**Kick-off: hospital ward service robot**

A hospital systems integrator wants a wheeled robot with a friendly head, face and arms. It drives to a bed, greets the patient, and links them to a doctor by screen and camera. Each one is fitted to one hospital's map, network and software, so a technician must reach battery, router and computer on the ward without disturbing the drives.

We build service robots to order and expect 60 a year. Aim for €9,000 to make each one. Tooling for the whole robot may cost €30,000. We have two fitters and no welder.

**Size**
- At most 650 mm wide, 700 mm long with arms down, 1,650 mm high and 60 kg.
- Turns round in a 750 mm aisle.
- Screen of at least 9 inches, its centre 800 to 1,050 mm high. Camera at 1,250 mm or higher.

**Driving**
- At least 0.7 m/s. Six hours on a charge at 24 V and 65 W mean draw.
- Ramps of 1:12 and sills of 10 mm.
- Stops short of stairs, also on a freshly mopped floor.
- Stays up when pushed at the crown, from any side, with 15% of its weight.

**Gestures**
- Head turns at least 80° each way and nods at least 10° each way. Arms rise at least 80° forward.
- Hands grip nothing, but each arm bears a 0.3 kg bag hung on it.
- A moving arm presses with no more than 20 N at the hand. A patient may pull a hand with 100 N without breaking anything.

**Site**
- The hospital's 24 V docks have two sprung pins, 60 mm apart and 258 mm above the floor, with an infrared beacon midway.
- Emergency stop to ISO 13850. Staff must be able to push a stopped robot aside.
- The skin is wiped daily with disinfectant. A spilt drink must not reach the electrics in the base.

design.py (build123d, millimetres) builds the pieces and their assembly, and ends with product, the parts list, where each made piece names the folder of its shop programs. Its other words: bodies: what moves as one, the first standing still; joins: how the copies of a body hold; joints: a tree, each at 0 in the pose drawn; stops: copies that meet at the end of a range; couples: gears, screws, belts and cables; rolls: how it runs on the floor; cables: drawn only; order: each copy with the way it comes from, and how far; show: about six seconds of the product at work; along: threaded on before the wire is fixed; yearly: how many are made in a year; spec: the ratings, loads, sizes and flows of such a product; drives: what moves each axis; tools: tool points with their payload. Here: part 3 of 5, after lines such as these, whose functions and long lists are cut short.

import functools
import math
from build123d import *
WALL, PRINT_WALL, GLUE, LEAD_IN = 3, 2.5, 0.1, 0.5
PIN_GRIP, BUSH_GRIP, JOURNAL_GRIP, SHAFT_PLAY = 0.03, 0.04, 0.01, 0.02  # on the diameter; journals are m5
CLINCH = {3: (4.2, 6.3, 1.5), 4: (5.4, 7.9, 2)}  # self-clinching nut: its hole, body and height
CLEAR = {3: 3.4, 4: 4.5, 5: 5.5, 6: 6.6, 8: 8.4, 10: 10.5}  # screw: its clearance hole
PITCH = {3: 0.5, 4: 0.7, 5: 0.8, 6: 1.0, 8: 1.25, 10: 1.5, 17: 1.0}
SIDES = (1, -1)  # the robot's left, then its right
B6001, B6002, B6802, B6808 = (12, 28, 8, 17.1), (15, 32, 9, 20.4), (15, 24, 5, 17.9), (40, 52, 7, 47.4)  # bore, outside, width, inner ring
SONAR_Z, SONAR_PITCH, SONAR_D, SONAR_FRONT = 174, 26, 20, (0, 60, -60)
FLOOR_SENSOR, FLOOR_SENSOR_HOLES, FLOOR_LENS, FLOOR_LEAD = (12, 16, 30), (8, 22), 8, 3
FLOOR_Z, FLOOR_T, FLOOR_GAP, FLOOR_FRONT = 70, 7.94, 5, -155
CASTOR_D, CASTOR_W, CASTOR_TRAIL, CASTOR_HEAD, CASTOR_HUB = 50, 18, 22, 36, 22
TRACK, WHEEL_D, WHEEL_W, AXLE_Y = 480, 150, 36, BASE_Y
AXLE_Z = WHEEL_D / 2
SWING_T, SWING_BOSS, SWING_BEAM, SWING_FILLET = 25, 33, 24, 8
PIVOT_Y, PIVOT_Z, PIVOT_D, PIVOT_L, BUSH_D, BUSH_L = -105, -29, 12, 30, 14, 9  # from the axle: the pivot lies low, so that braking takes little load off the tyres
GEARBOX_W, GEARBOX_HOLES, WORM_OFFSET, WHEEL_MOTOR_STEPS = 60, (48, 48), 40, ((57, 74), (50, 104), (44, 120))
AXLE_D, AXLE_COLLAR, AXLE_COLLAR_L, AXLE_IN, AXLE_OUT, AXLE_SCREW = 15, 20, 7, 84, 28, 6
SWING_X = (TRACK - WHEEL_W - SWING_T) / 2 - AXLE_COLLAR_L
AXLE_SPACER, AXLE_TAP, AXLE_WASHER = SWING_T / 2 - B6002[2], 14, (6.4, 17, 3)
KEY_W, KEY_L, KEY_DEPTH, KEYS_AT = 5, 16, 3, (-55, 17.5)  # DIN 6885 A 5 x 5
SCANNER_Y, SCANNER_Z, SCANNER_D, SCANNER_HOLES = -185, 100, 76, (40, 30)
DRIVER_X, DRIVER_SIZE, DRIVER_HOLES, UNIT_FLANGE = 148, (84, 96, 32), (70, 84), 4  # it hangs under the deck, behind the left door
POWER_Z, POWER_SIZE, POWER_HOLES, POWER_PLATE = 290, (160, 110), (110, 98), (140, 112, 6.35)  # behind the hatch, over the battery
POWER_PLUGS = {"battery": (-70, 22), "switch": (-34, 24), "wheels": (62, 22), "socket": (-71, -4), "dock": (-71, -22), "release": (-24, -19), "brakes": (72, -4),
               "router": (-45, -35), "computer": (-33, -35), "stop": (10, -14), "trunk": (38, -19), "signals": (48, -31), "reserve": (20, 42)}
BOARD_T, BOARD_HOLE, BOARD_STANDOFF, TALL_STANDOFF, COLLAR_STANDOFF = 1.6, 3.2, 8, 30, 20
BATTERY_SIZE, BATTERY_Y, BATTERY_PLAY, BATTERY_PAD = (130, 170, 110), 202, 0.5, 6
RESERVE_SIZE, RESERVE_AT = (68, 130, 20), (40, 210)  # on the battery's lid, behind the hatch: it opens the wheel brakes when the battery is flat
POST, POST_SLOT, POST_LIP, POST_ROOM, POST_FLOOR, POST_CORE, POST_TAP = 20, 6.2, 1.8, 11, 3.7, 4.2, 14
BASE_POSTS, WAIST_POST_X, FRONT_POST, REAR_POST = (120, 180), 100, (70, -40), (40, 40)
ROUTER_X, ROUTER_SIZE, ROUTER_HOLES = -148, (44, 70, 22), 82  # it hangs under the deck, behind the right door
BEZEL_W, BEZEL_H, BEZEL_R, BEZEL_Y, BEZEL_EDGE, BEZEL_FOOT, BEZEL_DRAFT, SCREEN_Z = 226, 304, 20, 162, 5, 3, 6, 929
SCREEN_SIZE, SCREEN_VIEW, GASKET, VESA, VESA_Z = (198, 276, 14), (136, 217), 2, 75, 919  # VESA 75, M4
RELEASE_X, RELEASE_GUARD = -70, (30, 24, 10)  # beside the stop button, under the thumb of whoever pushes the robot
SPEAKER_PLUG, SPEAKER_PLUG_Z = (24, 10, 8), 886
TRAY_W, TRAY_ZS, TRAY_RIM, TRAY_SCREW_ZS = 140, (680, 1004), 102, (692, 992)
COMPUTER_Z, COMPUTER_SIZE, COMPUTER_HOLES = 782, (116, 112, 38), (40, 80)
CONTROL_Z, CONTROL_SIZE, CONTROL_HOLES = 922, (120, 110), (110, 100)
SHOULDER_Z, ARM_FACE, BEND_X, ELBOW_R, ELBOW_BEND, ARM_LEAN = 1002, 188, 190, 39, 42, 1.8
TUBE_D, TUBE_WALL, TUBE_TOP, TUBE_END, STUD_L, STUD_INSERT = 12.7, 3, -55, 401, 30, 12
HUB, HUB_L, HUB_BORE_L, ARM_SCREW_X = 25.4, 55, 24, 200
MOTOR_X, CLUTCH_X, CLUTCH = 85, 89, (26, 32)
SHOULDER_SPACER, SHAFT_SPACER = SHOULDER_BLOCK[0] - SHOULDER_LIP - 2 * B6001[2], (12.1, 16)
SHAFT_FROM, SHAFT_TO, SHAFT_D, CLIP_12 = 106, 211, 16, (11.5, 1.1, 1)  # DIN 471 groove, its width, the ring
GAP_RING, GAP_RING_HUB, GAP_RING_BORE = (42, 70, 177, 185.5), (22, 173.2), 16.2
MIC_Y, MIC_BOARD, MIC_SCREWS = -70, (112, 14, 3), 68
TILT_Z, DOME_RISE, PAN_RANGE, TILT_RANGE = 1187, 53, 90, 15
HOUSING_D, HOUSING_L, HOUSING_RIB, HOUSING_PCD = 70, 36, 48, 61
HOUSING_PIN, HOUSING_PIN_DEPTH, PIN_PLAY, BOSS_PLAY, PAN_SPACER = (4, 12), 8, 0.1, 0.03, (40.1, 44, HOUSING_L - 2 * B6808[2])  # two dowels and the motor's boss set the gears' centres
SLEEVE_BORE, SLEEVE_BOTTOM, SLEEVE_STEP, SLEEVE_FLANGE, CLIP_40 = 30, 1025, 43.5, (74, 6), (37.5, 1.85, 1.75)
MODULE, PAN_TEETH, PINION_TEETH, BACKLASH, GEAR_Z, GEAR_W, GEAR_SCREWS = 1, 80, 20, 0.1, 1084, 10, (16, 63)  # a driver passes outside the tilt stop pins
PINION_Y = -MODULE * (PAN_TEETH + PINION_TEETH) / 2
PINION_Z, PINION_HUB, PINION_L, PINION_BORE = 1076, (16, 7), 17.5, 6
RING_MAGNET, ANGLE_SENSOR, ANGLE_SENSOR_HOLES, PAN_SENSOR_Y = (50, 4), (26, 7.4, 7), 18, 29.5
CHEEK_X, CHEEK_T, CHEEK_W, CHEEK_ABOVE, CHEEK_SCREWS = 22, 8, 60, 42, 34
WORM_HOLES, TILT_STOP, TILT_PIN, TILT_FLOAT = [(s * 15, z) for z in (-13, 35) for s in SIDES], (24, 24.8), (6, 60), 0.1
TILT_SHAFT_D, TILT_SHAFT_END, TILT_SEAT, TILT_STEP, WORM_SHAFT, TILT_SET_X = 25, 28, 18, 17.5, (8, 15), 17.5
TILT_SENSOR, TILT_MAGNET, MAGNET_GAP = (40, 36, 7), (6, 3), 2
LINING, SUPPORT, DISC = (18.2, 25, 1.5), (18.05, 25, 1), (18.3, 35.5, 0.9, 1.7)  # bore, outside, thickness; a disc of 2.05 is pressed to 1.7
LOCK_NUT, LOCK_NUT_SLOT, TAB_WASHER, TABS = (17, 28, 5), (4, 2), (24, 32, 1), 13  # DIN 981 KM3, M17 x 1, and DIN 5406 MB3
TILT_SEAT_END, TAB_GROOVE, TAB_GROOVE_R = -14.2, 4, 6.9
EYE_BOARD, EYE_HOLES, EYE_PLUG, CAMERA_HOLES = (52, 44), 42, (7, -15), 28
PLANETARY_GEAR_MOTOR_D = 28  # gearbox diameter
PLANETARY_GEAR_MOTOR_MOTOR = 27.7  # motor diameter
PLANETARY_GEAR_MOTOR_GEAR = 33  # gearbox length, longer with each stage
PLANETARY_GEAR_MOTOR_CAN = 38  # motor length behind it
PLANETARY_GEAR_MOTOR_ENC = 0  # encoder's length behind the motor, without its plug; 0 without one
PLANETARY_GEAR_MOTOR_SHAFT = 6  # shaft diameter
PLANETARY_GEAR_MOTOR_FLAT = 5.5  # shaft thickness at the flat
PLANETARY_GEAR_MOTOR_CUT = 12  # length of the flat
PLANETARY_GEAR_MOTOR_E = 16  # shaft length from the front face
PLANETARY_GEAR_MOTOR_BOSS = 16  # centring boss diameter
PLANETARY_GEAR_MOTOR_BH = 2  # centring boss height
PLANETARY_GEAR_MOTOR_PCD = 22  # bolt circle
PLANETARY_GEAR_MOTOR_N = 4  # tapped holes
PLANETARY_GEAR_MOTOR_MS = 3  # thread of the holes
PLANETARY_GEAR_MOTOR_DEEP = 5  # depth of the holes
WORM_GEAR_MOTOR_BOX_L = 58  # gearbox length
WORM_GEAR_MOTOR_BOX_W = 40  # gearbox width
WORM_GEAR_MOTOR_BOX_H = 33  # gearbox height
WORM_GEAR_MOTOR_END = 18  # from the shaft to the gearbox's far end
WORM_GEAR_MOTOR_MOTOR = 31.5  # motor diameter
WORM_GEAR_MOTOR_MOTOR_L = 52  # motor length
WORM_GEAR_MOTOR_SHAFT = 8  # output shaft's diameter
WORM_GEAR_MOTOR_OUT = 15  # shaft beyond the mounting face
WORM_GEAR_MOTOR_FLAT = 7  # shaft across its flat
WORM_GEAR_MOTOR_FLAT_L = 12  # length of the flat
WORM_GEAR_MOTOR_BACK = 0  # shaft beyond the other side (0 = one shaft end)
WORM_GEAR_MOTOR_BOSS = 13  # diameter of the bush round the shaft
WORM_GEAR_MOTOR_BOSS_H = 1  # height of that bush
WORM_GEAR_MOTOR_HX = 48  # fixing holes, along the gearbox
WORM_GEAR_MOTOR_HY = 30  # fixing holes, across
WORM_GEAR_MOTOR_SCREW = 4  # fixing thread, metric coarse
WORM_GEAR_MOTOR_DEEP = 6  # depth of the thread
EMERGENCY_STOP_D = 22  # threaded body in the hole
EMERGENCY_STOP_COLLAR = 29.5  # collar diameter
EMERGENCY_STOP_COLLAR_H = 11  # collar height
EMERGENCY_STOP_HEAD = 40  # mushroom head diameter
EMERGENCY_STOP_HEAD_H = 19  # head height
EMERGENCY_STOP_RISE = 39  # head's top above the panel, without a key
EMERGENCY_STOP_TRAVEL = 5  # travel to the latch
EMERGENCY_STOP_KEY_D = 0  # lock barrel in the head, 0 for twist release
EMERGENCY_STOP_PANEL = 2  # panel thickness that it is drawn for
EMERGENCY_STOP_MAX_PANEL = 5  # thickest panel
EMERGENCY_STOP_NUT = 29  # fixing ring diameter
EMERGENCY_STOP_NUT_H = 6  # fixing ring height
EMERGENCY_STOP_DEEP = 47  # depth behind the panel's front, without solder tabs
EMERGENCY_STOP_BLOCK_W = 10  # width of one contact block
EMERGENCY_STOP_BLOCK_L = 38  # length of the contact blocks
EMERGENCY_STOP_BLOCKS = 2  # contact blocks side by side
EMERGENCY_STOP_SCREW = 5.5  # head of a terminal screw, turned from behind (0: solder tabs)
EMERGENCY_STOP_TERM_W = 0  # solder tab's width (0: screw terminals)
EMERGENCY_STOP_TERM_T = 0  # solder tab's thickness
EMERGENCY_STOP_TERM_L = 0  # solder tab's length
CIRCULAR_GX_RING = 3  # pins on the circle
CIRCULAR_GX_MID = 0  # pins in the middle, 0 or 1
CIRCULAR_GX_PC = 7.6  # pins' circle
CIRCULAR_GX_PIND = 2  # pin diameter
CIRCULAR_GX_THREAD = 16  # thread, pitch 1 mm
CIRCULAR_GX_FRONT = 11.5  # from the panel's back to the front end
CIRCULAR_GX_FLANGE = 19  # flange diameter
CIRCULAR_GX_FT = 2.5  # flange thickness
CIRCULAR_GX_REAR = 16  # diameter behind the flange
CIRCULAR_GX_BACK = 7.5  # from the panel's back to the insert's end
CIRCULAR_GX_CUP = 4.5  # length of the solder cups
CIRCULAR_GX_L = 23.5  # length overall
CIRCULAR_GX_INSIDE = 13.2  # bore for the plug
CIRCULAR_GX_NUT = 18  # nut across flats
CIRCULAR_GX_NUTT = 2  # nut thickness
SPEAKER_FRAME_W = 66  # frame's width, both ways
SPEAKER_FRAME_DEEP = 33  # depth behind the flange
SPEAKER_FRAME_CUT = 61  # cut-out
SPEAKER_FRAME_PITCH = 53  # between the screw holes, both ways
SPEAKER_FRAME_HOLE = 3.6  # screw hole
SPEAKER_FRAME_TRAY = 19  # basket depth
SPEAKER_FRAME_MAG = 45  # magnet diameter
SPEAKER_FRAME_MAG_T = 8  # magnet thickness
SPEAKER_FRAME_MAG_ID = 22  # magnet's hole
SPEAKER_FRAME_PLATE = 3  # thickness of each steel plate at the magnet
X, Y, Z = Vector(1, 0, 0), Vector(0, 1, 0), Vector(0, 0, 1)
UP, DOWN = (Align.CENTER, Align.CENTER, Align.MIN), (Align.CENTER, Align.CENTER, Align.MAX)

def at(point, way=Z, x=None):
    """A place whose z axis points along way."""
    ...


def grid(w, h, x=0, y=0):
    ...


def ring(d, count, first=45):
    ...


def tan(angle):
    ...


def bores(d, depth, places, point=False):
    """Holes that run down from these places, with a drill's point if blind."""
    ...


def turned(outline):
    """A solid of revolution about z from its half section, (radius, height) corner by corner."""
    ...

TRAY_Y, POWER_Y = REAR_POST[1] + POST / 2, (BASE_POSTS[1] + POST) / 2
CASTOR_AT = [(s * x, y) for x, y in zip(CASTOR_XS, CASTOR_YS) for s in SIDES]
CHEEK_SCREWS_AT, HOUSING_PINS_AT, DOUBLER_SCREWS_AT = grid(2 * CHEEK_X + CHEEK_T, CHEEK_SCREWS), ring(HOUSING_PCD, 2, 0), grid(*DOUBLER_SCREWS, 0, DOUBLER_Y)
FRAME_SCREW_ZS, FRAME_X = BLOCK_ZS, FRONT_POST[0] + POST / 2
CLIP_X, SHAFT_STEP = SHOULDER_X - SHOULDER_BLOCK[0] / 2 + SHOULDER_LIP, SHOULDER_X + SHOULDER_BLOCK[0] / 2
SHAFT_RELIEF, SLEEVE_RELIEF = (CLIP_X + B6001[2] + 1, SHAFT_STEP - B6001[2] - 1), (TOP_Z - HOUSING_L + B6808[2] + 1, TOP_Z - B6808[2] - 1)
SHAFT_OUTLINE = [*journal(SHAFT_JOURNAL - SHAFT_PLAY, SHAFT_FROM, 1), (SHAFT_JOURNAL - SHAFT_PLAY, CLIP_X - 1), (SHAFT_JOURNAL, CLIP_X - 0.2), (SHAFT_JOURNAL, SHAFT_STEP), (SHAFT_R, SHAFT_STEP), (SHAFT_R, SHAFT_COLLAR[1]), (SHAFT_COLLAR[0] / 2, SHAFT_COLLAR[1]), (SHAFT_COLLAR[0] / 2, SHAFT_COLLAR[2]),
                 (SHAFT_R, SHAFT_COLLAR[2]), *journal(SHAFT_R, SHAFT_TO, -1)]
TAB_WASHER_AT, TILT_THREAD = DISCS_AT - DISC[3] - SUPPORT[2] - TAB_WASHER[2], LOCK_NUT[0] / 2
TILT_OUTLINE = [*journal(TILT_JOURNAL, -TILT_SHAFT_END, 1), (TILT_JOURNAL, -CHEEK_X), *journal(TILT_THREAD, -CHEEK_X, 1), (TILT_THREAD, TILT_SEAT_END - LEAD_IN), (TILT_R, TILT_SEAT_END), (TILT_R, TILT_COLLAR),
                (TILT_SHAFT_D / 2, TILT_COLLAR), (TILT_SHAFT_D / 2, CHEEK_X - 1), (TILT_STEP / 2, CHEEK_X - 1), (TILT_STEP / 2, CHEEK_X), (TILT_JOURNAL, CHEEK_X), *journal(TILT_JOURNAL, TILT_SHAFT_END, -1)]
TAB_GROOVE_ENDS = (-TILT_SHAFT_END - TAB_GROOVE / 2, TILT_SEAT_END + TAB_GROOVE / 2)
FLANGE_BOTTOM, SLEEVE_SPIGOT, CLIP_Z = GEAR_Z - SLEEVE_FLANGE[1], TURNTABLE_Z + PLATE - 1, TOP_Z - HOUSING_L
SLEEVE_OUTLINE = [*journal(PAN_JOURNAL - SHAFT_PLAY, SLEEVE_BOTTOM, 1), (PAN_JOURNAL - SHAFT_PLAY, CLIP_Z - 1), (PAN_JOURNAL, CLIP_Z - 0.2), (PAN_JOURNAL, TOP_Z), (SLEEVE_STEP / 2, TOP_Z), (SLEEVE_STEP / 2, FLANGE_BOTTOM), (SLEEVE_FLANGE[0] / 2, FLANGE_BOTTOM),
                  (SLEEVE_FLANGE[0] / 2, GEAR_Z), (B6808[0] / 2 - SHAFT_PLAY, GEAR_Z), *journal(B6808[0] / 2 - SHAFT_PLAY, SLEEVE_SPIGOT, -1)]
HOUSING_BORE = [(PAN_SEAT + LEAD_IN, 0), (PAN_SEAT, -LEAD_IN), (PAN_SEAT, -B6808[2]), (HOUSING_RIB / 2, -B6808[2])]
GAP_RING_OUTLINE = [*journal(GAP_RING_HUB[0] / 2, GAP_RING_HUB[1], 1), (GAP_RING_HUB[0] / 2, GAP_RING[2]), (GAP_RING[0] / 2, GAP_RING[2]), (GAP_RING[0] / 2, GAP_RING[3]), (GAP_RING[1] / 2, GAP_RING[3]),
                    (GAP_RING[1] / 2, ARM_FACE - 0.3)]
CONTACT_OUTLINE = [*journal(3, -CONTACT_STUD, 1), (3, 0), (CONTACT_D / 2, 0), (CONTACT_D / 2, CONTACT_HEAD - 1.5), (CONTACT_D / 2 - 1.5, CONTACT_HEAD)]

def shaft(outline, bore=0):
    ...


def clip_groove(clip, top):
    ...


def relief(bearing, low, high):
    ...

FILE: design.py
def make_shoulder_shaft():
    with BuildPart() as piece:
        add(shaft(SHAFT_OUTLINE))
        add([clip_groove(CLIP_12, CLIP_X), relief(B6001, *SHAFT_RELIEF)], mode=Mode.SUBTRACT)
        with Locations(at((0, 0, ARM_SCREW_X), X)):
            Hole(2.5)
    return piece.part


def make_tilt_shaft():
    with BuildPart() as piece:
        add(shaft(TILT_OUTLINE))
        with BuildSketch(Plane.YZ.offset(TAB_GROOVE_R)), Locations((0, sum(TAB_GROOVE_ENDS) / 2)):
            SlotOverall(TAB_GROOVE_ENDS[1] - TAB_GROOVE_ENDS[0], TAB_GROOVE, rotation=90)
        extrude(amount=TAB_GROOVE, mode=Mode.SUBTRACT)
        add(bores(*WORM_SHAFT, [Pos(0, 0, TILT_SHAFT_END)], point=True), mode=Mode.SUBTRACT)
        add(bores(4, TILT_SHAFT_D / 2, [at((-TILT_SHAFT_D / 2, 0, TILT_SET_X), -X)]), mode=Mode.SUBTRACT)
    return piece.part


def make_pan_housing():
    with BuildPart() as housing:
        add(turned([(HOUSING_D / 2, 0), *HOUSING_BORE, *[(r, -HOUSING_L - z) for r, z in HOUSING_BORE[::-1]], (HOUSING_D / 2, -HOUSING_L)]))
        add(bores(4, 10, [Pos(x, y, 0) for x, y in ring(HOUSING_PCD, 4)]), mode=Mode.SUBTRACT)
        add(bores(HOUSING_PIN[0] - PIN_GRIP, HOUSING_PIN_DEPTH + 1, [Pos(x, y, 0) for x, y in HOUSING_PINS_AT], point=True), mode=Mode.SUBTRACT)
        add(bores(3, 7, [at((s * ANGLE_SENSOR_HOLES / 2, PAN_SENSOR_Y, -HOUSING_L), -Z) for s in SIDES]), mode=Mode.SUBTRACT)
    return housing.part


def make_pan_sleeve():
    with BuildPart() as sleeve:
        add(shaft(SLEEVE_OUTLINE, SLEEVE_BORE))
        add([clip_groove(CLIP_40, CLIP_Z), relief(B6808, *SLEEVE_RELIEF)], mode=Mode.SUBTRACT)
        add(bores(4, SLEEVE_FLANGE[1], [Pos(x, y, GEAR_Z) for x, y in grid(*GEAR_SCREWS)]), mode=Mode.SUBTRACT)
    return sleeve.part


def gear_outline(teeth):
    """Involute teeth of 20 degrees, the first on +x."""
    pitch = MODULE * teeth / 2
    base, root, tip = pitch * math.cos(math.radians(20)), pitch - 1.25 * MODULE, pitch + MODULE
    involute = lambda r: math.tan(a := math.acos(min(base / r, 1))) - a
    half = lambda r: (math.pi * MODULE / 2 - BACKLASH) / (2 * pitch) + involute(pitch) - involute(r)
    with BuildSketch(mode=Mode.PRIVATE) as outline:
        with BuildLine():
            for k in range(teeth):
                point = lambda r, s, k=k: (r * math.cos(a := 2 * math.pi * k / teeth + s * half(r)), r * math.sin(a))
                ThreePointArc(point(root, -1), point(pitch, -1), point(tip, -1))
                Line(point(tip, -1), point(tip, 1))
                ThreePointArc(point(tip, 1), point(pitch, 1), point(root, 1))
                Line(point(root, 1), point(root, -1, k + 1))
        make_face()
    return outline.sketch


def make_pan_wheel():
    with BuildPart() as wheel:
        extrude(gear_outline(PAN_TEETH), GEAR_W, dir=Z)
        Hole(B6808[0] / 2 + 0.02)
        with GridLocations(*GEAR_SCREWS, 2, 2):
            Hole(CLEAR[4] / 2)
    return wheel.part


def make_pinion():
    with BuildPart() as pinion:
        extrude(Pos(0, 0, PINION_HUB[1]) * gear_outline(PINION_TEETH), PINION_L - PINION_HUB[1], dir=Z)
        Cylinder(PINION_HUB[0] / 2, PINION_HUB[1], align=UP)
        Hole(PINION_BORE / 2)
        add(bores(3, PINION_HUB[0] / 2, [at((PINION_HUB[0] / 2, 0, PINION_HUB[1] / 2), X)]), mode=Mode.SUBTRACT)
    return pinion.part


def make_gap_ring():
    with BuildPart() as piece:
        add(shaft(GAP_RING_OUTLINE, GAP_RING_BORE))
    return piece.part


def make_dock_contact():
    with BuildPart() as contact:
        add(shaft(CONTACT_OUTLINE))
    return contact.part


def make_axle_spacer():  # the axle's screw clamps the inner rings on it
    return make_ring(AXLE_D + 0.1, AXLE_COLLAR, AXLE_SPACER)


def make_hub_spacer():
    return make_ring(B6002[1] - 4, B6002[1] - 0.1, AXLE_SPACER)


def make_shoulder_spacer():
    return make_ring(B6001[1] - 4, B6001[1] - 0.1, SHOULDER_SPACER)


def make_shaft_spacer():  # it backs up the inner rings while the shaft is pressed through them
    return make_ring(*SHAFT_SPACER, SHOULDER_SPACER)


def make_pan_spacer():
    return make_ring(*PAN_SPACER)


# ================================================================ Circuit boards
def board(size, holes, pegs=()):
    with BuildPart() as piece:
        with BuildSketch():
            RectangleRounded(*size, 2)
            with Locations(*holes):
                Circle(BOARD_HOLE / 2, mode=Mode.SUBTRACT)
            for peg in pegs:
                with Locations(peg):
                    Circle(1.5, mode=Mode.SUBTRACT)
        extrude(amount=BOARD_T)
    return piece.part


def make_power_board():
    u, v = POWER_PLUGS["switch"]
    return board(POWER_SIZE, grid(*POWER_HOLES), [(u + 3, v + s * 6.2) for s in SIDES])  # the pegs of the Mega-Fit header


def make_control_board():
    return board(CONTROL_SIZE, grid(*CONTROL_HOLES))


def make_eye_board():
    return board(EYE_BOARD, [(s * EYE_HOLES / 2, 0) for s in SIDES])


# ================================================================ Standard parts
KEY_AF = {3: 2.5, 4: 3, 5: 4, 6: 5}


def hexagon(across, depth, top=0.0):
    with BuildPart(mode=Mode.PRIVATE) as prism:
        with BuildSketch(Plane.XY.offset(top)):
            RegularPolygon(across / 2, 6, major_radius=False)
        extrude(amount=-depth)
    return prism.part


def tip(d, length):
    return [(d / 2, 0.12 * d - length), (0.38 * d, -length), (0, -length)]


@functools.cache
def make_cap_screw(d, length):  # ISO 4762
    head = {3: 5.5, 4: 7, 5: 8.5, 6: 10}[d] / 2
    with BuildPart() as screw:
        add(turned([(0, d), (head - 0.3, d), (head, d - 0.3), (head, 0), (d / 2, 0), *tip(d, length)]))
        add(hexagon(KEY_AF[d], 0.55 * d, d), mode=Mode.SUBTRACT)
    return screw.part


@functools.cache
def make_button_screw(d, length):  # ISO 7380
    with BuildPart() as screw:
        with BuildSketch(Plane.XZ):
            with BuildLine():
                ThreePointArc((0.39 * d, 0.55 * d), (0.72 * d, 0.37 * d), (0.95 * d, 0.08 * d))
                Polyline((0.95 * d, 0.08 * d), (0.95 * d, 0), (d / 2, 0), *tip(d, length), (0, 0.55 * d), (0.39 * d, 0.55 * d))
            make_face()
        revolve(axis=Axis.Z)
        add(hexagon({3: 2, 4: 2.5, 5: 3, 6: 4}[d], 0.35 * d, 0.55 * d), mode=Mode.SUBTRACT)
    return screw.part


@functools.cache
def make_countersunk_screw(d, length):  # ISO 10642
    with BuildPart() as screw:
        add(turned([(0, 0), (1.12 * d, 0), (d / 2, -0.62 * d), *tip(d, length)]))
        add(hexagon(2.5, 0.4 * d), mode=Mode.SUBTRACT)
    return screw.part


@functools.cache
def make_set_screw(d, length):  # ISO 4026
    with BuildPart() as screw:
        add(turned([(0, 0), (d / 2, 0), *tip(d, length)]))
        add(hexagon(d / 2, 0.5 * d), mode=Mode.SUBTRACT)
    return screw.part


@functools.cache
def make_nut(d, across, high):
    with BuildPart() as nut:
        add(hexagon(across, high, high))
        Hole(d / 2)
    return nut.part


@functools.cache
def make_ring(bore, outside, high):  # washers, magnets and bearing rings
    with BuildPart() as piece:
        Cylinder(outside / 2, high, align=UP)
        if bore:
            Hole(bore / 2)
    return piece.part


@functools.cache
def make_insert(d, length):  # heat-set
    return shaft([(d / 2 + 0.5, -length), (d / 2 + 0.5, 0)], d)


def make_stud():
    return turned([(0, 0), (4, 0), (4, 0.6 - STUD_L), (3.4, -STUD_L), (0, -STUD_L)])


@functools.cache
def make_dowel(d, length):  # ISO 8734
    return shaft([(d / 2 - 0.2 * d * tan(15), 0), (d / 2, 0.2 * d), (d / 2, length - 0.05 * d), (0.45 * d, length)])


@functools.cache
def make_clinch_nut(d):
    hole, body, high = CLINCH[d]
    return shaft([(hole / 2, -0.9), (hole / 2, 0), (body / 2, 0), (body / 2, high)], d)


def make_lock_nut():  # DIN 981
    (d, outside, high), (wide, deep) = LOCK_NUT, LOCK_NUT_SLOT
    with BuildPart() as nut:
        add(shaft([(outside / 2, 0), (outside / 2, high - 1.2), (TAB_WASHER[0] / 2, high)], d))
        with PolarLocations(outside / 2, 4):
            Box(2 * deep, wide, high, align=UP, mode=Mode.SUBTRACT)
    return nut.part


def make_tab_washer():  # DIN 5406; its outer tabs are drawn flat
    root, outside, t = TAB_WASHER
    with BuildPart() as washer:
        with BuildSketch():
            Circle(root / 2)
            with PolarLocations(outside / 2, TABS):
                Rectangle((outside - root) / 2 + 1, TAB_GROOVE - 0.4, align=(Align.MAX, Align.CENTER))
            Circle(TILT_THREAD + 0.05, mode=Mode.SUBTRACT)
            with Locations((TAB_GROOVE_R + 0.1, 0)):
                Rectangle(2, TAB_GROOVE - 0.2, align=(Align.MIN, Align.CENTER))
        extrude(amount=t)
    return washer.part


def make_disc_spring():  # DIN 2093, as it sits: its outer edge on z = 0
    bore, outside, t, high = DISC
    return turned([(bore / 2, high - t), (outside / 2 - 0.5, 0), (outside / 2, 0), (outside / 2, t), (bore / 2 + 0.5, high), (bore / 2, high)])


def make_outer_ring(bearing):
    return make_ring(bearing[3] + 0.2, bearing[1], bearing[2])


def make_inner_ring(bearing):
    return make_ring(bearing[0], bearing[3], bearing[2])


@functools.cache
def make_standoff(d, length):
    across, stud = {3: (5.5, 6), 4: (7, 8)}[d]
    with BuildPart() as standoff:
        r, c, neck = 0.59 * across, 0.08 * across, d / 2 - 0.65 * PITCH[d]
        add(turned([(0, length), (r - c, length), (r, length - c), (r, c), (r - c, 0), (neck, 0), (neck, -1.5 * PITCH[d]), (d / 2, -1.5 * PITCH[d]), (d / 2, 0.6 * PITCH[d] - stud), (d / 2 - 0.6 * PITCH[d], -stud), (0, -stud)]))
        add(Rot(0, 0, 30) * hexagon(across, length + stud, length), mode=Mode.INTERSECT)
        add(bores(d, stud, [Pos(0, 0, length)]), mode=Mode.SUBTRACT)
    return standoff.part


@functools.cache
def make_shoulder_screw(d, length):  # ISO 7379, origin at the shoulder's end
    head, high, thread, run = {12: (18, 8, 10, 16)}[d]
    with BuildPart() as screw:
        add(turned([(0, length + high), (head / 2, length + high), (head / 2, length), (d / 2 - 0.015, length), (d / 2 - 0.015, 0), (thread / 2, 0), *tip(thread, run)]))
        add(hexagon(d / 2, 4.2, length + high), mode=Mode.SUBTRACT)
    return screw.part


@functools.cache
def make_circlip(clip, wide):  # DIN 471
    with BuildPart() as piece:
        with BuildSketch():
            Circle(clip[0] / 2 + wide)
            Circle(clip[0] / 2, mode=Mode.SUBTRACT)
            Rectangle(3, clip[0], align=(Align.CENTER, Align.MAX), mode=Mode.SUBTRACT)
        extrude(amount=-clip[2])
    return piece.part


def make_bush():
    return shaft([((BUSH_D + BUSH_GRIP) / 2, 1 - BUSH_L), ((BUSH_D + BUSH_GRIP) / 2, 0), (10, 0), (10, 1)], PIVOT_D + 0.02)


def make_key():
    with BuildPart() as key:
        with BuildSketch():
            SlotOverall(KEY_L, KEY_W)
        extrude(amount=KEY_W)
    return key.part


def make_slot_nut():  # its origin lies on the post's face
    with BuildPart() as nut:
        with BuildSketch(Plane.YZ):
            half = [(2.9, -0.8), (2.9, -POST_LIP), (5, -POST_LIP), (5, -3), (3, -5)]
            Polygon(*half[::-1], *[(-y, z) for y, z in half], align=None)
        extrude(amount=7.5, both=True)
        with Locations((5, 0, POST_FLOOR - POST / 2 + 1.52)):  # its sprung ball presses on the slot's floor
            Sphere(1.5)
        Hole(2.5)
    return nut.part


def make_led():
    with BuildPart() as led:
        add(shaft([(2.9, 0), (2.9, 1), (2.5, 1), (2.5, 6.1)]))
        with Locations((0, 0, 6.1)):
            Sphere(2.49)
        Box(3, 0.5, 4, align=DOWN)
    return led.part


# ================================================================ Bought units
def make_castor_head():
    return shaft([(8.5, -8.4), (8.5, -6.4), (6, -6.4), (6, -4), (CASTOR_HEAD / 2, -4), (CASTOR_HEAD / 2, -1.5), (CASTOR_HEAD / 2 - 1.5, 0), (5, 0), (5, 14), (4, 15)])


def make_castor_fork():
    top, axle = -4.2, CASTOR_D / 2 - FLOOR_Z
    with BuildPart() as fork:
        with BuildSketch(Plane.XY.offset(top)):
            Circle(CASTOR_HEAD / 2)
            Rectangle(25, CASTOR_HUB + 4)
            Circle(6.1, mode=Mode.SUBTRACT)
        extrude(amount=-2)
        with BuildSketch(*[Plane.XZ.offset(s * (CASTOR_HUB / 2 + 1)) for s in SIDES]):
            Polygon((-12.5, top), (CASTOR_TRAIL - 6, axle - 5), (CASTOR_TRAIL + 7, axle + 3), (12.5, top), align=None)
            with Locations((CASTOR_TRAIL, axle)):
                Circle(8)
        extrude(amount=1, both=True)
        with Locations(at((CASTOR_TRAIL, 0, axle), Y)):
            Cylinder(5, CASTOR_HUB + 9)
            Cylinder(5, CASTOR_HUB, mode=Mode.SUBTRACT)
            Cylinder(3, CASTOR_HUB)
    return fork.part


def make_castor_wheel():
    with BuildPart() as wheel:
        with Locations(at((CASTOR_TRAIL, 0, CASTOR_D / 2 - FLOOR_Z), Y)):
            Cylinder(CASTOR_D / 2, CASTOR_W)
            fillet(wheel.edges().filter_by(GeomType.CIRCLE), 3.5)
            Cylinder(18.5, CASTOR_W, mode=Mode.SUBTRACT)
            Cylinder(18.5, CASTOR_W / 2)
            Cylinder(7, CASTOR_HUB - 0.4)
            Hole(3.1)
    return wheel.part


def keyway(length):  # DIN 6885, in a hub about z
    return Box(AXLE_D / 2 + 2.3, KEY_W, length, align=(Align.MIN, Align.CENTER, Align.CENTER), mode=Mode.PRIVATE)


WHEEL_HUB = AXLE_OUT + 1 - AXLE_COLLAR_L - WHEEL_W / 2


def make_wheel_centre():
    half, rim = WHEEL_W / 2, WHEEL_D / 2 - 13
    with BuildPart() as centre:
        add(turned([(AXLE_D / 2 + 0.01, -half), (16, -half), (18, -3), (rim - 4, -3), (rim - 3, -half), (rim, -half), (rim, half), (rim - 3, half), (rim - 4, 3), (18, 3), (16, WHEEL_HUB), (AXLE_D / 2 + 0.01, WHEEL_HUB)]))
        with PolarLocations(38, 5):
            Hole(12)
        add(keyway(WHEEL_W), mode=Mode.SUBTRACT)
    return centre.part


def make_tyre():
    with BuildPart() as tyre:
        Cylinder(WHEEL_D / 2, WHEEL_W)
        fillet(tyre.edges().filter_by(GeomType.CIRCLE), 7)
        Hole(WHEEL_D / 2 - 13)
    return tyre.part


def make_wheel_motor():  # about its hollow output; the motor stands upright behind it
    with BuildPart() as unit:
        with BuildSketch(Plane.YZ), Locations((WORM_OFFSET / 2, 0)):
            RectangleRounded(2 * SWING_BOSS + WORM_OFFSET, 2 * SWING_BOSS + 4, 9)
        extrude(amount=GEARBOX_W / 2, both=True)
        with Locations((0, WORM_OFFSET, SWING_BOSS)):  # motor, brake and encoder
            for d, length in WHEEL_MOTOR_STEPS:
                Cylinder(d / 2, length, align=UP)
        with Locations(at((0, 0, 0), X)):
            Hole(12.1)
        add(bores(5, 12, [at((s * GEARBOX_W / 2, y, z), X * s) for y, z in grid(*GEARBOX_HOLES) for s in SIDES]), mode=Mode.SUBTRACT)
    return unit.part

def make_wheel_motor_output():
    with BuildPart() as output:
        Cylinder(AXLE_COLLAR / 2, GEARBOX_W)
        Cylinder(12, GEARBOX_W - 2)
        Hole(AXLE_D / 2 + 0.01)
        add(keyway(GEARBOX_W), mode=Mode.SUBTRACT)
    return output.part


def make_slip_coupling():  # the motor's hub, with the friction pack and a cross slide that takes up 1 of offset
    (d, length), bore = CLUTCH, WORM_GEAR_MOTOR_SHAFT
    return shaft([(d / 2 - 2, 0), (d / 2 - 2, 9), (d / 2, 9), (d / 2, length / 2)], bore)


def make_slip_coupling_hub():  # the arm's hub
    d, length = CLUTCH
    return shaft([(d / 2, length / 2), (d / 2, length - 9), (d / 2 - 2, length - 9), (d / 2 - 2, length)], B6001[0])


def cased(size, d, points, depth=None, r=2):
    """A unit in a case that stands on z = 0, with holes in its underside."""
    with BuildPart() as unit:
        with BuildSketch():
            RectangleRounded(*size[:2], r)
        extrude(amount=size[2])
        add(bores(d, depth or size[2], [at((x, y, 0), -Z) for x, y in points]), mode=Mode.SUBTRACT)
    return unit.part


def make_angle_sensor():
    return cased(ANGLE_SENSOR, CLEAR[3], [(s * ANGLE_SENSOR_HOLES / 2, 0) for s in SIDES], r=1)


def make_floor_sensor():  # its origin is its lens, its z the beam
    with BuildPart() as unit:
        Box(*FLOOR_SENSOR, align=DOWN)
        fillet(unit.edges().filter_by(Axis.X), 1)
        Hole(FLOOR_LENS / 2, 0.5)
        with Locations(*[at((0, 0, -back), X) for back in FLOOR_SENSOR_HOLES]):
            Hole(CLEAR[3] / 2)
    return unit.part


def make_speaker_plug():  # plug and socket, latched together
    with BuildPart() as unit:
        Box(*SPEAKER_PLUG, align=UP)
        fillet(unit.edges().filter_by(Axis.X), 1)
        with Locations((0, 0, SPEAKER_PLUG[2])):
            Box(SPEAKER_PLUG[0] / 2, SPEAKER_PLUG[1] / 2, 2, align=UP)
    return unit.part


def make_dock_receiver():
    return shaft([(6, -18), (6, 0), (7.5, 0), (7.5, 1), (5, 3)])


def make_tilt_sensor():
    return cased(TILT_SENSOR, 4, WORM_HOLES[:2], 6)


def make_mic_array():
    return cased(MIC_BOARD, CLEAR[3], [(s * MIC_SCREWS / 2, 0) for s in SIDES])


def make_computer():
    with BuildPart() as unit:
        add(cased(COMPUTER_SIZE, 3, grid(*COMPUTER_HOLES), 7, 5))
        with Locations((0, 0, COMPUTER_SIZE[2])), GridLocations(9, 0, 11, 1):
            Box(5, COMPUTER_SIZE[1], 7, align=DOWN, mode=Mode.SUBTRACT)
    return unit.part


def make_screen():  # its back on z = 0
    with BuildPart() as unit:
        add(cased(SCREEN_SIZE, 4, grid(VESA, VESA, 0, VESA_Z - SCREEN_Z), 7, 4))
        with Locations((0, 0, SCREEN_SIZE[2])):
            Box(*SCREEN_VIEW, 0.3, align=DOWN, mode=Mode.SUBTRACT)
    return unit.part


def make_camera():
    with BuildPart() as unit:
        add(cased((36, 36, 8), 3, [(s * CAMERA_HOLES / 2, 0) for s in SIDES], 6))
        Cylinder(7, 27, align=UP)
    return unit.part


def make_scanner():
    with BuildPart() as unit:
        add(shaft([(SCANNER_D / 2, 0), (SCANNER_D / 2, 20), (SCANNER_D / 2 - 2, 21), (SCANNER_D / 2 - 2, 38), (SCANNER_D / 2 - 5, 41)]))
        add(bores(3, 6, [at((x, y, 0), -Z) for x, y in grid(*SCANNER_HOLES)]), mode=Mode.SUBTRACT)
    return unit.part


def make_wheel_driver():
    with BuildPart() as unit:
        add(cased((*DRIVER_SIZE[:2], UNIT_FLANGE), CLEAR[4], grid(*DRIVER_HOLES)))
        Box(DRIVER_SIZE[0], DRIVER_HOLES[1] - 12, DRIVER_SIZE[2], align=UP)
    return unit.part


def make_router():
    with BuildPart() as unit:
        add(cased((14, ROUTER_HOLES + 10, UNIT_FLANGE), CLEAR[3], [(0, s * ROUTER_HOLES / 2) for s in SIDES]))
        Box(*ROUTER_SIZE, align=UP)
    return unit.part


def make_battery():
    with BuildPart() as pack:
        Box(*BATTERY_SIZE, align=UP)
        fillet(pack.edges().filter_by(Axis.Y), 4)
    return pack.part


def make_reserve_battery():
    with BuildPart() as pack:
        Box(*RESERVE_SIZE, align=UP)
        fillet(pack.edges().filter_by(Axis.Y), 4)
    return pack.part


def make_sonar():  # its origin lies on the cover's outside
    with BuildPart() as unit:
        with BuildSketch(Plane.XY.offset(-6.2)):
            RectangleRounded(2 * SONAR_PITCH - 2, SONAR_D + 4, 4)
        extrude(amount=-10)
        with GridLocations(SONAR_PITCH, 0, 2, 1):
            Cylinder(SONAR_D / 2 - GLUE, 7, align=DOWN)
            Cylinder(SONAR_D / 2 - 2.5, 1, align=DOWN, mode=Mode.SUBTRACT)
    return unit.part


def make_push_switch():
    return shaft([(9, -36), (9, -22), (11, -22), (11, 0), (12.5, 0), (12.5, 1), (11.5, 2), (8, 2), (8, 3)])


def make_release_button():  # sunk in its guard
    outside, inside, high = RELEASE_GUARD
    return shaft([(9, -36), (9, -22), (11, -22), (11, 0), (outside / 2, 0), (outside / 2, high - 1), (outside / 2 - 1, high), (inside / 2, high), (inside / 2, 2), (8, 2), (8, 3)])


# ================================================================ Catalogue units
def make_planetary_gear_motor_gearbox():
    with BuildPart() as box:
        with Locations((0, 0, -PLANETARY_GEAR_MOTOR_GEAR / 2)):
            Cylinder(PLANETARY_GEAR_MOTOR_D / 2, PLANETARY_GEAR_MOTOR_GEAR)
        chamfer(box.edges(), 0.4)
        with BuildSketch(Plane.XY.offset(-PLANETARY_GEAR_MOTOR_DEEP - 1), Plane.XY.offset(2 - PLANETARY_GEAR_MOTOR_GEAR)):
            Circle(PLANETARY_GEAR_MOTOR_D / 2)
            Circle(PLANETARY_GEAR_MOTOR_D / 2 - 0.4, mode=Mode.SUBTRACT)
        extrude(amount=0.5, mode=Mode.SUBTRACT)  # joints of front cover, ring gear and motor flange
        with Locations((0, 0, PLANETARY_GEAR_MOTOR_BH / 2)):
            Cylinder(PLANETARY_GEAR_MOTOR_BOSS / 2, PLANETARY_GEAR_MOTOR_BH)
        with PolarLocations(PLANETARY_GEAR_MOTOR_PCD / 2, PLANETARY_GEAR_MOTOR_N, 45):
            Cylinder(PLANETARY_GEAR_MOTOR_MS / 2, 2 * PLANETARY_GEAR_MOTOR_DEEP, mode=Mode.SUBTRACT)
        Cylinder(PLANETARY_GEAR_MOTOR_SHAFT / 2 + 0.1, 2 * PLANETARY_GEAR_MOTOR_DEEP, mode=Mode.SUBTRACT)
    return box.part


def make_planetary_gear_motor_motor():
    end = -PLANETARY_GEAR_MOTOR_GEAR - PLANETARY_GEAR_MOTOR_CAN
    with BuildPart() as motor:
        with Locations((0, 0, end + PLANETARY_GEAR_MOTOR_CAN / 2)):
            Cylinder(PLANETARY_GEAR_MOTOR_MOTOR / 2, PLANETARY_GEAR_MOTOR_CAN)
        fillet(motor.edges().group_by(Axis.Z)[0], PLANETARY_GEAR_MOTOR_MOTOR * 0.03)
        with Locations((0, 0, end + PLANETARY_GEAR_MOTOR_CAN * 0.45)):
            Cylinder(PLANETARY_GEAR_MOTOR_MOTOR / 2 + 0.08, PLANETARY_GEAR_MOTOR_CAN * 0.6)  # flux ring rolled round the can
        if PLANETARY_GEAR_MOTOR_ENC:
            with Locations((0, 0, end - PLANETARY_GEAR_MOTOR_ENC / 2)):
                Cylinder(PLANETARY_GEAR_MOTOR_MOTOR * 0.45, PLANETARY_GEAR_MOTOR_ENC)  # encoder under its cap
            with Locations((0, -PLANETARY_GEAR_MOTOR_MOTOR * 0.2, end - PLANETARY_GEAR_MOTOR_ENC - 2)):
                Box(15, 5, 5)  # six-way plug
            with Locations((0, -PLANETARY_GEAR_MOTOR_MOTOR * 0.2, end - PLANETARY_GEAR_MOTOR_ENC - 3)):
                Box(13, 3.6, 4, mode=Mode.SUBTRACT)
        else:
            with Locations((0, 0, end - 1)):
                Cylinder(PLANETARY_GEAR_MOTOR_MOTOR * 0.16, 2)  # rear bearing
            with Locations((PLANETARY_GEAR_MOTOR_MOTOR * 0.33, 0, end - 2.5), (-PLANETARY_GEAR_MOTOR_MOTOR * 0.33, 0, end - 2.5)):
                Box(0.5, PLANETARY_GEAR_MOTOR_MOTOR * 0.09, 7)  # terminals
    return motor.part


def make_planetary_gear_motor_shaft():
    with BuildPart() as shaft:
        with Locations((0, 0, (PLANETARY_GEAR_MOTOR_E - PLANETARY_GEAR_MOTOR_DEEP) / 2)):
            Cylinder(PLANETARY_GEAR_MOTOR_SHAFT / 2, PLANETARY_GEAR_MOTOR_E + PLANETARY_GEAR_MOTOR_DEEP)
        chamfer(shaft.edges().group_by(Axis.Z)[-1], 0.4)
        with Locations((PLANETARY_GEAR_MOTOR_FLAT, 0, PLANETARY_GEAR_MOTOR_E - PLANETARY_GEAR_MOTOR_CUT / 2)):
            Box(PLANETARY_GEAR_MOTOR_SHAFT, PLANETARY_GEAR_MOTOR_SHAFT, PLANETARY_GEAR_MOTOR_CUT, mode=Mode.SUBTRACT)  # the flat
    return shaft.part


def make_worm_gear_motor_gearbox():
    mid = WORM_GEAR_MOTOR_END - WORM_GEAR_MOTOR_BOX_L / 2
    with BuildPart() as gearbox:
        with Locations((mid, 0, -WORM_GEAR_MOTOR_BOX_H / 2)):
            Box(WORM_GEAR_MOTOR_BOX_L, WORM_GEAR_MOTOR_BOX_W, WORM_GEAR_MOTOR_BOX_H)
        fillet(gearbox.edges().filter_by(Axis.Z), 3)
        with BuildSketch(Plane.XY.offset(-2)):
            with Locations((mid, 0)):
                RectangleRounded(WORM_GEAR_MOTOR_BOX_L, WORM_GEAR_MOTOR_BOX_W, 3)
                RectangleRounded(WORM_GEAR_MOTOR_BOX_L - 0.8, WORM_GEAR_MOTOR_BOX_W - 0.8, 2.6, mode=Mode.SUBTRACT)
        extrude(amount=-0.4, mode=Mode.SUBTRACT)  # the joint under the cover plate
        with Locations((0, 0, WORM_GEAR_MOTOR_BOSS_H / 2)):
            Cylinder(WORM_GEAR_MOTOR_BOSS / 2, WORM_GEAR_MOTOR_BOSS_H)
        with Locations((0, 0, -WORM_GEAR_MOTOR_BOX_H / 2)):
            Cylinder(WORM_GEAR_MOTOR_SHAFT / 2 + 0.05, 2 * WORM_GEAR_MOTOR_BOX_H, mode=Mode.SUBTRACT)
        with Locations(*[(mid + x * WORM_GEAR_MOTOR_HX / 2, y * WORM_GEAR_MOTOR_HY / 2, -WORM_GEAR_MOTOR_DEEP / 2) for x in (-1, 1) for y in (-1, 1)]):
            Cylinder(WORM_GEAR_MOTOR_SCREW / 2, WORM_GEAR_MOTOR_DEEP, mode=Mode.SUBTRACT)
    return gearbox.part


def make_worm_gear_motor_motor():
    back = WORM_GEAR_MOTOR_END - WORM_GEAR_MOTOR_BOX_L - WORM_GEAR_MOTOR_MOTOR_L
    with BuildPart() as motor:
        with Locations(Location((back + WORM_GEAR_MOTOR_MOTOR_L / 2, 0, -WORM_GEAR_MOTOR_BOX_H / 2), (0, 90, 0))):
            Cylinder(WORM_GEAR_MOTOR_MOTOR / 2, WORM_GEAR_MOTOR_MOTOR_L)
        fillet(motor.faces().sort_by(Axis.X)[0].edges(), 1.5)
        with Locations(Location((back - 1.2, 0, -WORM_GEAR_MOTOR_BOX_H / 2), (0, 90, 0))):
            Cylinder(WORM_GEAR_MOTOR_MOTOR * 0.2, 2.4)  # the rear bearing
    return motor.part


def make_worm_gear_motor_tags():
    back = WORM_GEAR_MOTOR_END - WORM_GEAR_MOTOR_BOX_L - WORM_GEAR_MOTOR_MOTOR_L
    with BuildPart() as tags:
        with Locations((back - 4, WORM_GEAR_MOTOR_MOTOR * 0.33, -WORM_GEAR_MOTOR_BOX_H / 2), (back - 4, -WORM_GEAR_MOTOR_MOTOR * 0.33, -WORM_GEAR_MOTOR_BOX_H / 2)):
            Box(8, 0.5, 2.8)
            Cylinder(0.6, 3, rotation=(90, 0, 0), mode=Mode.SUBTRACT)
    return tags.part


def make_worm_gear_motor_shaft():
    with BuildPart() as shaft:
        with Locations((0, 0, (WORM_GEAR_MOTOR_OUT - WORM_GEAR_MOTOR_BOX_H - WORM_GEAR_MOTOR_BACK) / 2)):
            Cylinder(WORM_GEAR_MOTOR_SHAFT / 2, WORM_GEAR_MOTOR_OUT + WORM_GEAR_MOTOR_BOX_H + WORM_GEAR_MOTOR_BACK)
        chamfer(shaft.edges().filter_by(GeomType.CIRCLE), 0.4)
        with Locations((WORM_GEAR_MOTOR_FLAT, 0, WORM_GEAR_MOTOR_OUT - WORM_GEAR_MOTOR_FLAT_L / 2)):
            Box(WORM_GEAR_MOTOR_SHAFT, WORM_GEAR_MOTOR_SHAFT, WORM_GEAR_MOTOR_FLAT_L, mode=Mode.SUBTRACT)
        if WORM_GEAR_MOTOR_BACK:
            with Locations((WORM_GEAR_MOTOR_FLAT, 0, WORM_GEAR_MOTOR_FLAT_L / 2 - WORM_GEAR_MOTOR_BOX_H - WORM_GEAR_MOTOR_BACK)):
                Box(WORM_GEAR_MOTOR_SHAFT, WORM_GEAR_MOTOR_SHAFT, WORM_GEAR_MOTOR_FLAT_L, mode=Mode.SUBTRACT)
    return shaft.part


def make_emergency_stop_body():
    with BuildPart() as body:
        Cylinder(EMERGENCY_STOP_COLLAR / 2, EMERGENCY_STOP_COLLAR_H, align=(Align.CENTER, Align.CENTER, Align.MIN))
        fillet(body.edges().group_by(Axis.Z)[-1], 1.2)
        Cylinder(EMERGENCY_STOP_D / 2, EMERGENCY_STOP_MAX_PANEL + EMERGENCY_STOP_NUT_H + 2, rotation=(180, 0, 0), align=(Align.CENTER, Align.CENTER, Align.MIN))
        with Locations((0, 0, EMERGENCY_STOP_COLLAR_H)):
            Cylinder(0.41 * EMERGENCY_STOP_D + 0.15, 2 * EMERGENCY_STOP_TRAVEL + 2, mode=Mode.SUBTRACT)  # the head's stem slides here
    return body.part


def make_emergency_stop_head():
    with BuildPart() as head:
        with Locations((0, 0, EMERGENCY_STOP_RISE - EMERGENCY_STOP_HEAD_H / 2)):
            Cylinder(EMERGENCY_STOP_HEAD / 2, EMERGENCY_STOP_HEAD_H)
        fillet(head.edges().group_by(Axis.Z)[-1], 0.5 * EMERGENCY_STOP_HEAD_H)
        fillet(head.edges().group_by(Axis.Z)[0], 1.5)
        with Locations((0, 0, EMERGENCY_STOP_COLLAR_H - 0.8)):
            Cylinder(0.41 * EMERGENCY_STOP_D, EMERGENCY_STOP_RISE - EMERGENCY_STOP_COLLAR_H - 2, align=(Align.CENTER, Align.CENTER, Align.MIN))
        if EMERGENCY_STOP_KEY_D:
            with Locations((0, 0, EMERGENCY_STOP_RISE - 1)):
                Cylinder(EMERGENCY_STOP_KEY_D / 2, 5, align=(Align.CENTER, Align.CENTER, Align.MIN))
            with Locations((0, 0, EMERGENCY_STOP_RISE + 4)):
                Box(2, 0.55 * EMERGENCY_STOP_KEY_D, 6, mode=Mode.SUBTRACT)  # keyway
        else:
            with BuildSketch(Plane.XY.offset(EMERGENCY_STOP_RISE)):  # arrows that show the way to turn
                for a in (0, 120, 240):
                    SlotArc(CenterArc((0, 0), 0.19 * EMERGENCY_STOP_HEAD, a, 60), 0.035 * EMERGENCY_STOP_HEAD)
                    with Locations(Location((0.19 * EMERGENCY_STOP_HEAD * math.cos(math.radians(a)), 0.19 * EMERGENCY_STOP_HEAD * math.sin(math.radians(a)), 0), (0, 0, a + 30))):
                        RegularPolygon(0.07 * EMERGENCY_STOP_HEAD, 3)
            extrude(amount=-0.7, mode=Mode.SUBTRACT)
    return head.part


def make_emergency_stop_nut():
    with BuildPart() as nut:
        with Locations((0, 0, -EMERGENCY_STOP_PANEL - EMERGENCY_STOP_NUT_H / 2)):
            Cylinder(EMERGENCY_STOP_NUT / 2, EMERGENCY_STOP_NUT_H)
            with PolarLocations(EMERGENCY_STOP_NUT / 2, 12):
                Cylinder(0.05 * EMERGENCY_STOP_NUT, EMERGENCY_STOP_NUT_H, mode=Mode.SUBTRACT)
            Cylinder(EMERGENCY_STOP_D / 2, EMERGENCY_STOP_NUT_H, mode=Mode.SUBTRACT)
    return nut.part


def make_emergency_stop_contacts():
    top = -EMERGENCY_STOP_MAX_PANEL - EMERGENCY_STOP_NUT_H - 2
    with BuildPart() as contacts:
        with Locations((0, 0, top - 3)):
            Box(EMERGENCY_STOP_COLLAR, EMERGENCY_STOP_COLLAR, 6)  # coupling on the body's end
        fillet(contacts.edges().filter_by(Axis.Z), 2)
        with Locations((0, 0, (top - 6 - EMERGENCY_STOP_DEEP) / 2)):
            with GridLocations(EMERGENCY_STOP_BLOCK_W, 0, EMERGENCY_STOP_BLOCKS, 1):
                Box(EMERGENCY_STOP_BLOCK_W - 0.3, EMERGENCY_STOP_BLOCK_L, EMERGENCY_STOP_DEEP + top - 6)
        if EMERGENCY_STOP_SCREW:
            with GridLocations(EMERGENCY_STOP_BLOCK_W, EMERGENCY_STOP_BLOCK_L, EMERGENCY_STOP_BLOCKS, 2):
                with Locations((0, 0, 8 - EMERGENCY_STOP_DEEP)):
                    Box(4.5, 12, 4.5, mode=Mode.SUBTRACT)  # the wire goes in at the block's end
            with GridLocations(EMERGENCY_STOP_BLOCK_W, EMERGENCY_STOP_BLOCK_L - 10, EMERGENCY_STOP_BLOCKS, 2):
                with Locations((0, 0, -EMERGENCY_STOP_DEEP)):
                    Cylinder(EMERGENCY_STOP_SCREW / 2 + 0.5, 6, mode=Mode.SUBTRACT)
                with Locations((0, 0, 2.2 - EMERGENCY_STOP_DEEP)):
                    Cylinder(EMERGENCY_STOP_SCREW / 2, 2.4)  # terminal screw, sunk
                with Locations((0, 0, 1 - EMERGENCY_STOP_DEEP)):
                    Box(EMERGENCY_STOP_SCREW, 1, 1.6, mode=Mode.SUBTRACT)
        else:
            with Locations((0, 0, -EMERGENCY_STOP_DEEP - EMERGENCY_STOP_TERM_L / 2)):
                with GridLocations(EMERGENCY_STOP_BLOCK_W, EMERGENCY_STOP_BLOCK_L - 1.6 * EMERGENCY_STOP_TERM_W, EMERGENCY_STOP_BLOCKS, 2):
                    Box(EMERGENCY_STOP_TERM_W, EMERGENCY_STOP_TERM_T, EMERGENCY_STOP_TERM_L)
    return contacts.part


def make_circular_gx_shell():
    with BuildPart() as shell:
        with BuildSketch(Plane.XY.offset(-CIRCULAR_GX_BACK)):
            Circle(CIRCULAR_GX_REAR / 2)
        extrude(amount=CIRCULAR_GX_BACK)
        with BuildSketch(Plane.XY.offset(-CIRCULAR_GX_FT)):
            Circle(CIRCULAR_GX_FLANGE / 2)
        extrude(amount=CIRCULAR_GX_FT)
        with BuildSketch():
            Circle(CIRCULAR_GX_THREAD / 2)
        extrude(amount=CIRCULAR_GX_FRONT)
        chamfer(shell.faces().sort_by(Axis.Z)[-1].edges(), 0.4)
        Cylinder(CIRCULAR_GX_INSIDE / 2, 3 * CIRCULAR_GX_L, mode=Mode.SUBTRACT)
        with Locations((0, CIRCULAR_GX_INSIDE / 2, 0)):  # the slot for the plug's key
            Box(2.2, 1.2, CIRCULAR_GX_FRONT + 1, align=(Align.CENTER, Align.CENTER, Align.MIN), mode=Mode.SUBTRACT)
    return shell.part


def make_circular_gx_insert():
    with BuildPart() as insert:
        with Locations((0, 0, -CIRCULAR_GX_BACK)):
            Cylinder(CIRCULAR_GX_INSIDE / 2 - 0.03, CIRCULAR_GX_BACK + 1, align=(Align.CENTER, Align.CENTER, Align.MIN))
        with PolarLocations(CIRCULAR_GX_PC / 2, CIRCULAR_GX_RING, start_angle=90 + 180 / CIRCULAR_GX_RING):
            Cylinder(CIRCULAR_GX_PIND / 2 + 0.03, 3 * CIRCULAR_GX_L, mode=Mode.SUBTRACT)
        if CIRCULAR_GX_MID:
            Cylinder(CIRCULAR_GX_PIND / 2 + 0.03, 3 * CIRCULAR_GX_L, mode=Mode.SUBTRACT)
    return insert.part


def make_circular_gx_pins():
    with BuildPart() as pins:
        with BuildSketch(Plane.XY.offset(-CIRCULAR_GX_BACK - CIRCULAR_GX_CUP)) as ends:
            with PolarLocations(CIRCULAR_GX_PC / 2, CIRCULAR_GX_RING, start_angle=90 + 180 / CIRCULAR_GX_RING):
                Circle(CIRCULAR_GX_PIND / 2)
            if CIRCULAR_GX_MID:
                Circle(CIRCULAR_GX_PIND / 2)
        extrude(amount=CIRCULAR_GX_L - 2)
        chamfer(pins.faces().group_by(Axis.Z)[-1].edges(), 0.2 * CIRCULAR_GX_PIND)
        with BuildSketch(Plane.XY.offset(-CIRCULAR_GX_BACK - CIRCULAR_GX_CUP)):  # hollow ends for the solder
            with PolarLocations(CIRCULAR_GX_PC / 2, CIRCULAR_GX_RING, start_angle=90 + 180 / CIRCULAR_GX_RING):
                Circle(0.32 * CIRCULAR_GX_PIND)
            if CIRCULAR_GX_MID:
                Circle(0.32 * CIRCULAR_GX_PIND)
        extrude(amount=CIRCULAR_GX_CUP - 0.5, mode=Mode.SUBTRACT)
    return pins.part


def make_circular_gx_nut():
    with BuildPart() as nut:
        with BuildSketch(Plane.XY.offset(2)):
            RegularPolygon(CIRCULAR_GX_NUT / 2, 6, major_radius=False)
            Circle(CIRCULAR_GX_THREAD / 2 + 0.04, mode=Mode.SUBTRACT)
        extrude(amount=CIRCULAR_GX_NUTT)
    return nut.part


def make_speaker_frame_frame():
    a, b = SPEAKER_FRAME_CUT / 2 - 1.5, min(SPEAKER_FRAME_MAG / 2 + 3, SPEAKER_FRAME_CUT / 2 - 2)
    with BuildPart() as frame:
        with BuildSketch(Plane.XZ):  # 0.8 mm sheet, pressed to a bowl
            with BuildLine():
                Polyline((0, -SPEAKER_FRAME_TRAY), (b, -SPEAKER_FRAME_TRAY), (a + 0.9, 0), (a + 0.9, 0.8), (a, 0.8), (b - 0.9, -SPEAKER_FRAME_TRAY + 0.8), (0, -SPEAKER_FRAME_TRAY + 0.8), close=True)
            make_face()
        revolve(axis=Axis.Z)
        with PolarLocations((a + b) / 2, 4):
            with Locations((0, 0, -SPEAKER_FRAME_TRAY * 0.48)):
                Box(12, SPEAKER_FRAME_CUT * 0.42, SPEAKER_FRAME_TRAY * 0.5, mode=Mode.SUBTRACT)  # windows behind the cone
        with BuildSketch():
            with BuildSketch(mode=Mode.PRIVATE) as rounds:
                Circle(SPEAKER_FRAME_W / 2)
                with GridLocations(SPEAKER_FRAME_PITCH, SPEAKER_FRAME_PITCH, 2, 2):
                    Circle(SPEAKER_FRAME_HOLE)
            make_hull(rounds.sketch.edges())
            Circle(a, mode=Mode.SUBTRACT)
            with GridLocations(SPEAKER_FRAME_PITCH, SPEAKER_FRAME_PITCH, 2, 2):
                Circle(SPEAKER_FRAME_HOLE / 2, mode=Mode.SUBTRACT)
        extrude(amount=0.8)
        with Locations((0, 0, -SPEAKER_FRAME_TRAY), (0, 0, -SPEAKER_FRAME_TRAY - SPEAKER_FRAME_PLATE - SPEAKER_FRAME_MAG_T)):
            Cylinder(SPEAKER_FRAME_MAG / 2 - 1, SPEAKER_FRAME_PLATE, align=(Align.CENTER, Align.CENTER, Align.MAX))
        with Locations((0, 0, -SPEAKER_FRAME_TRAY)):
            Cylinder(SPEAKER_FRAME_MAG_ID / 2 - 2, SPEAKER_FRAME_DEEP - SPEAKER_FRAME_TRAY, align=(Align.CENTER, Align.CENTER, Align.MAX))  # the pole
    return frame.part


def make_speaker_frame_magnet():
    with BuildPart() as magnet:
        with Locations((0, 0, -SPEAKER_FRAME_TRAY - SPEAKER_FRAME_PLATE)):
            Cylinder(SPEAKER_FRAME_MAG / 2, SPEAKER_FRAME_MAG_T, align=(Align.CENTER, Align.CENTER, Align.MAX))
            Cylinder(SPEAKER_FRAME_MAG_ID / 2, SPEAKER_FRAME_MAG_T, align=(Align.CENTER, Align.CENTER, Align.MAX), mode=Mode.SUBTRACT)
        chamfer(magnet.edges().filter_by(GeomType.CIRCLE), 0.5)
    return magnet.part


def make_speaker_frame_cone():
    a, c, low, roll = SPEAKER_FRAME_CUT / 2 - 1.5, SPEAKER_FRAME_MAG_ID / 2 - 1.4, -SPEAKER_FRAME_TRAY + 2.5, 0.08 * SPEAKER_FRAME_W
    with BuildPart() as cone:
        with BuildSketch(Plane.XZ):  # edge, half-round roll, cone and dust cap: one curve drawn twice, 0.4 mm apart
            with BuildLine():
                for z in (0.8, 1.2):
                    Line((a + 1.5, z), (a - 0.5, z))
                    ThreePointArc((a - 0.5, z), (a - 0.5 - roll / 2, z + 0.35 * roll), (a - 0.5 - roll, z))
                    Line((a - 0.5 - roll, z), (c, low + z))
                    ThreePointArc((c, low + z), (c / 2, low + z + 0.26 * c), (0, low + z + 0.35 * c))
                Line((a + 1.5, 0.8), (a + 1.5, 1.2))
                Line((0, low + 0.35 * c + 0.8), (0, low + 0.35 * c + 1.2))
            make_face()
        revolve(axis=Axis.Z)
        with BuildSketch(Plane.XY.offset(0.8)):  # the card ring that holds the edge down
            Circle(SPEAKER_FRAME_W / 2 - 0.5)
            Circle(a + 0.5, mode=Mode.SUBTRACT)
            with GridLocations(SPEAKER_FRAME_PITCH, SPEAKER_FRAME_PITCH, 2, 2):
                Circle(SPEAKER_FRAME_HOLE, mode=Mode.SUBTRACT)
        extrude(amount=1.2)
    return cone.part


def make_speaker_frame_terminals():
    inner = SPEAKER_FRAME_MAG / 2 - 0.9
    long = min(SPEAKER_FRAME_CUT / 2 - 0.8, SPEAKER_FRAME_MAG / 2 + 8) - inner  # so that the tags pass the cut-out
    with BuildPart() as terminals:
        with Locations((0, -inner, -SPEAKER_FRAME_TRAY)):
            Box(10, 2.8, 1, align=(Align.CENTER, Align.MAX, Align.MAX))  # fibre board under the bowl's floor
        with Locations((-3, -inner, -SPEAKER_FRAME_TRAY - 1), (3, -inner, -SPEAKER_FRAME_TRAY - 1)):
            Box(2.4, long, 0.5, align=(Align.CENTER, Align.MAX, Align.MAX))
    return terminals.part


# ================================================================ Assembly
SWINGS = [at((s * SWING_X, AXLE_Y, AXLE_Z), X, Y) for s in SIDES]
AXLES = [at((s * (SWING_X + SWING_T / 2), AXLE_Y, AXLE_Z), X * s, Z) for s in SIDES]
CASTORS = [Pos(x, y, FLOOR_Z) * Rot(0, 0, -90) for x, y in CASTOR_AT]
SHOULDERS = [Pos(0, 0, SHOULDER_Z) * Rot(0, 0, turn) for turn in (0, 180)]
SHAFTS = [shoulder * at((0, 0, 0), X, Y) for shoulder in SHOULDERS]
CHEEKS = [at((s * CHEEK_X, 0, TILT_Z), X * s, Y * s) for s in SIDES]
TILT, TILT_MOTOR = at((0, 0, TILT_Z), X, Y), at((CHEEK_X + CHEEK_T, 0, TILT_Z), -X, -Z)
PINION = Pos(0, PINION_Y, 0) * Rot(0, 0, 180 / PINION_TEETH)
FRAME_NUTS = [at((s * FRAME_X, FRONT_POST[1], z), X * s, Z) for z in FRAME_SCREW_ZS[::-1] for s in SIDES]
TRAY_NUTS = [at((s * REAR_POST[0], TRAY_Y, z), Y, Z) for z in TRAY_SCREW_ZS for s in SIDES]
POWER_NUTS, POWER = [at((s * BASE_POSTS[0] / 2, POWER_Y, POWER_Z), Y, Z) for s in SIDES], at((0, POWER_Y + POWER_PLATE[2], POWER_Z), Y, X)
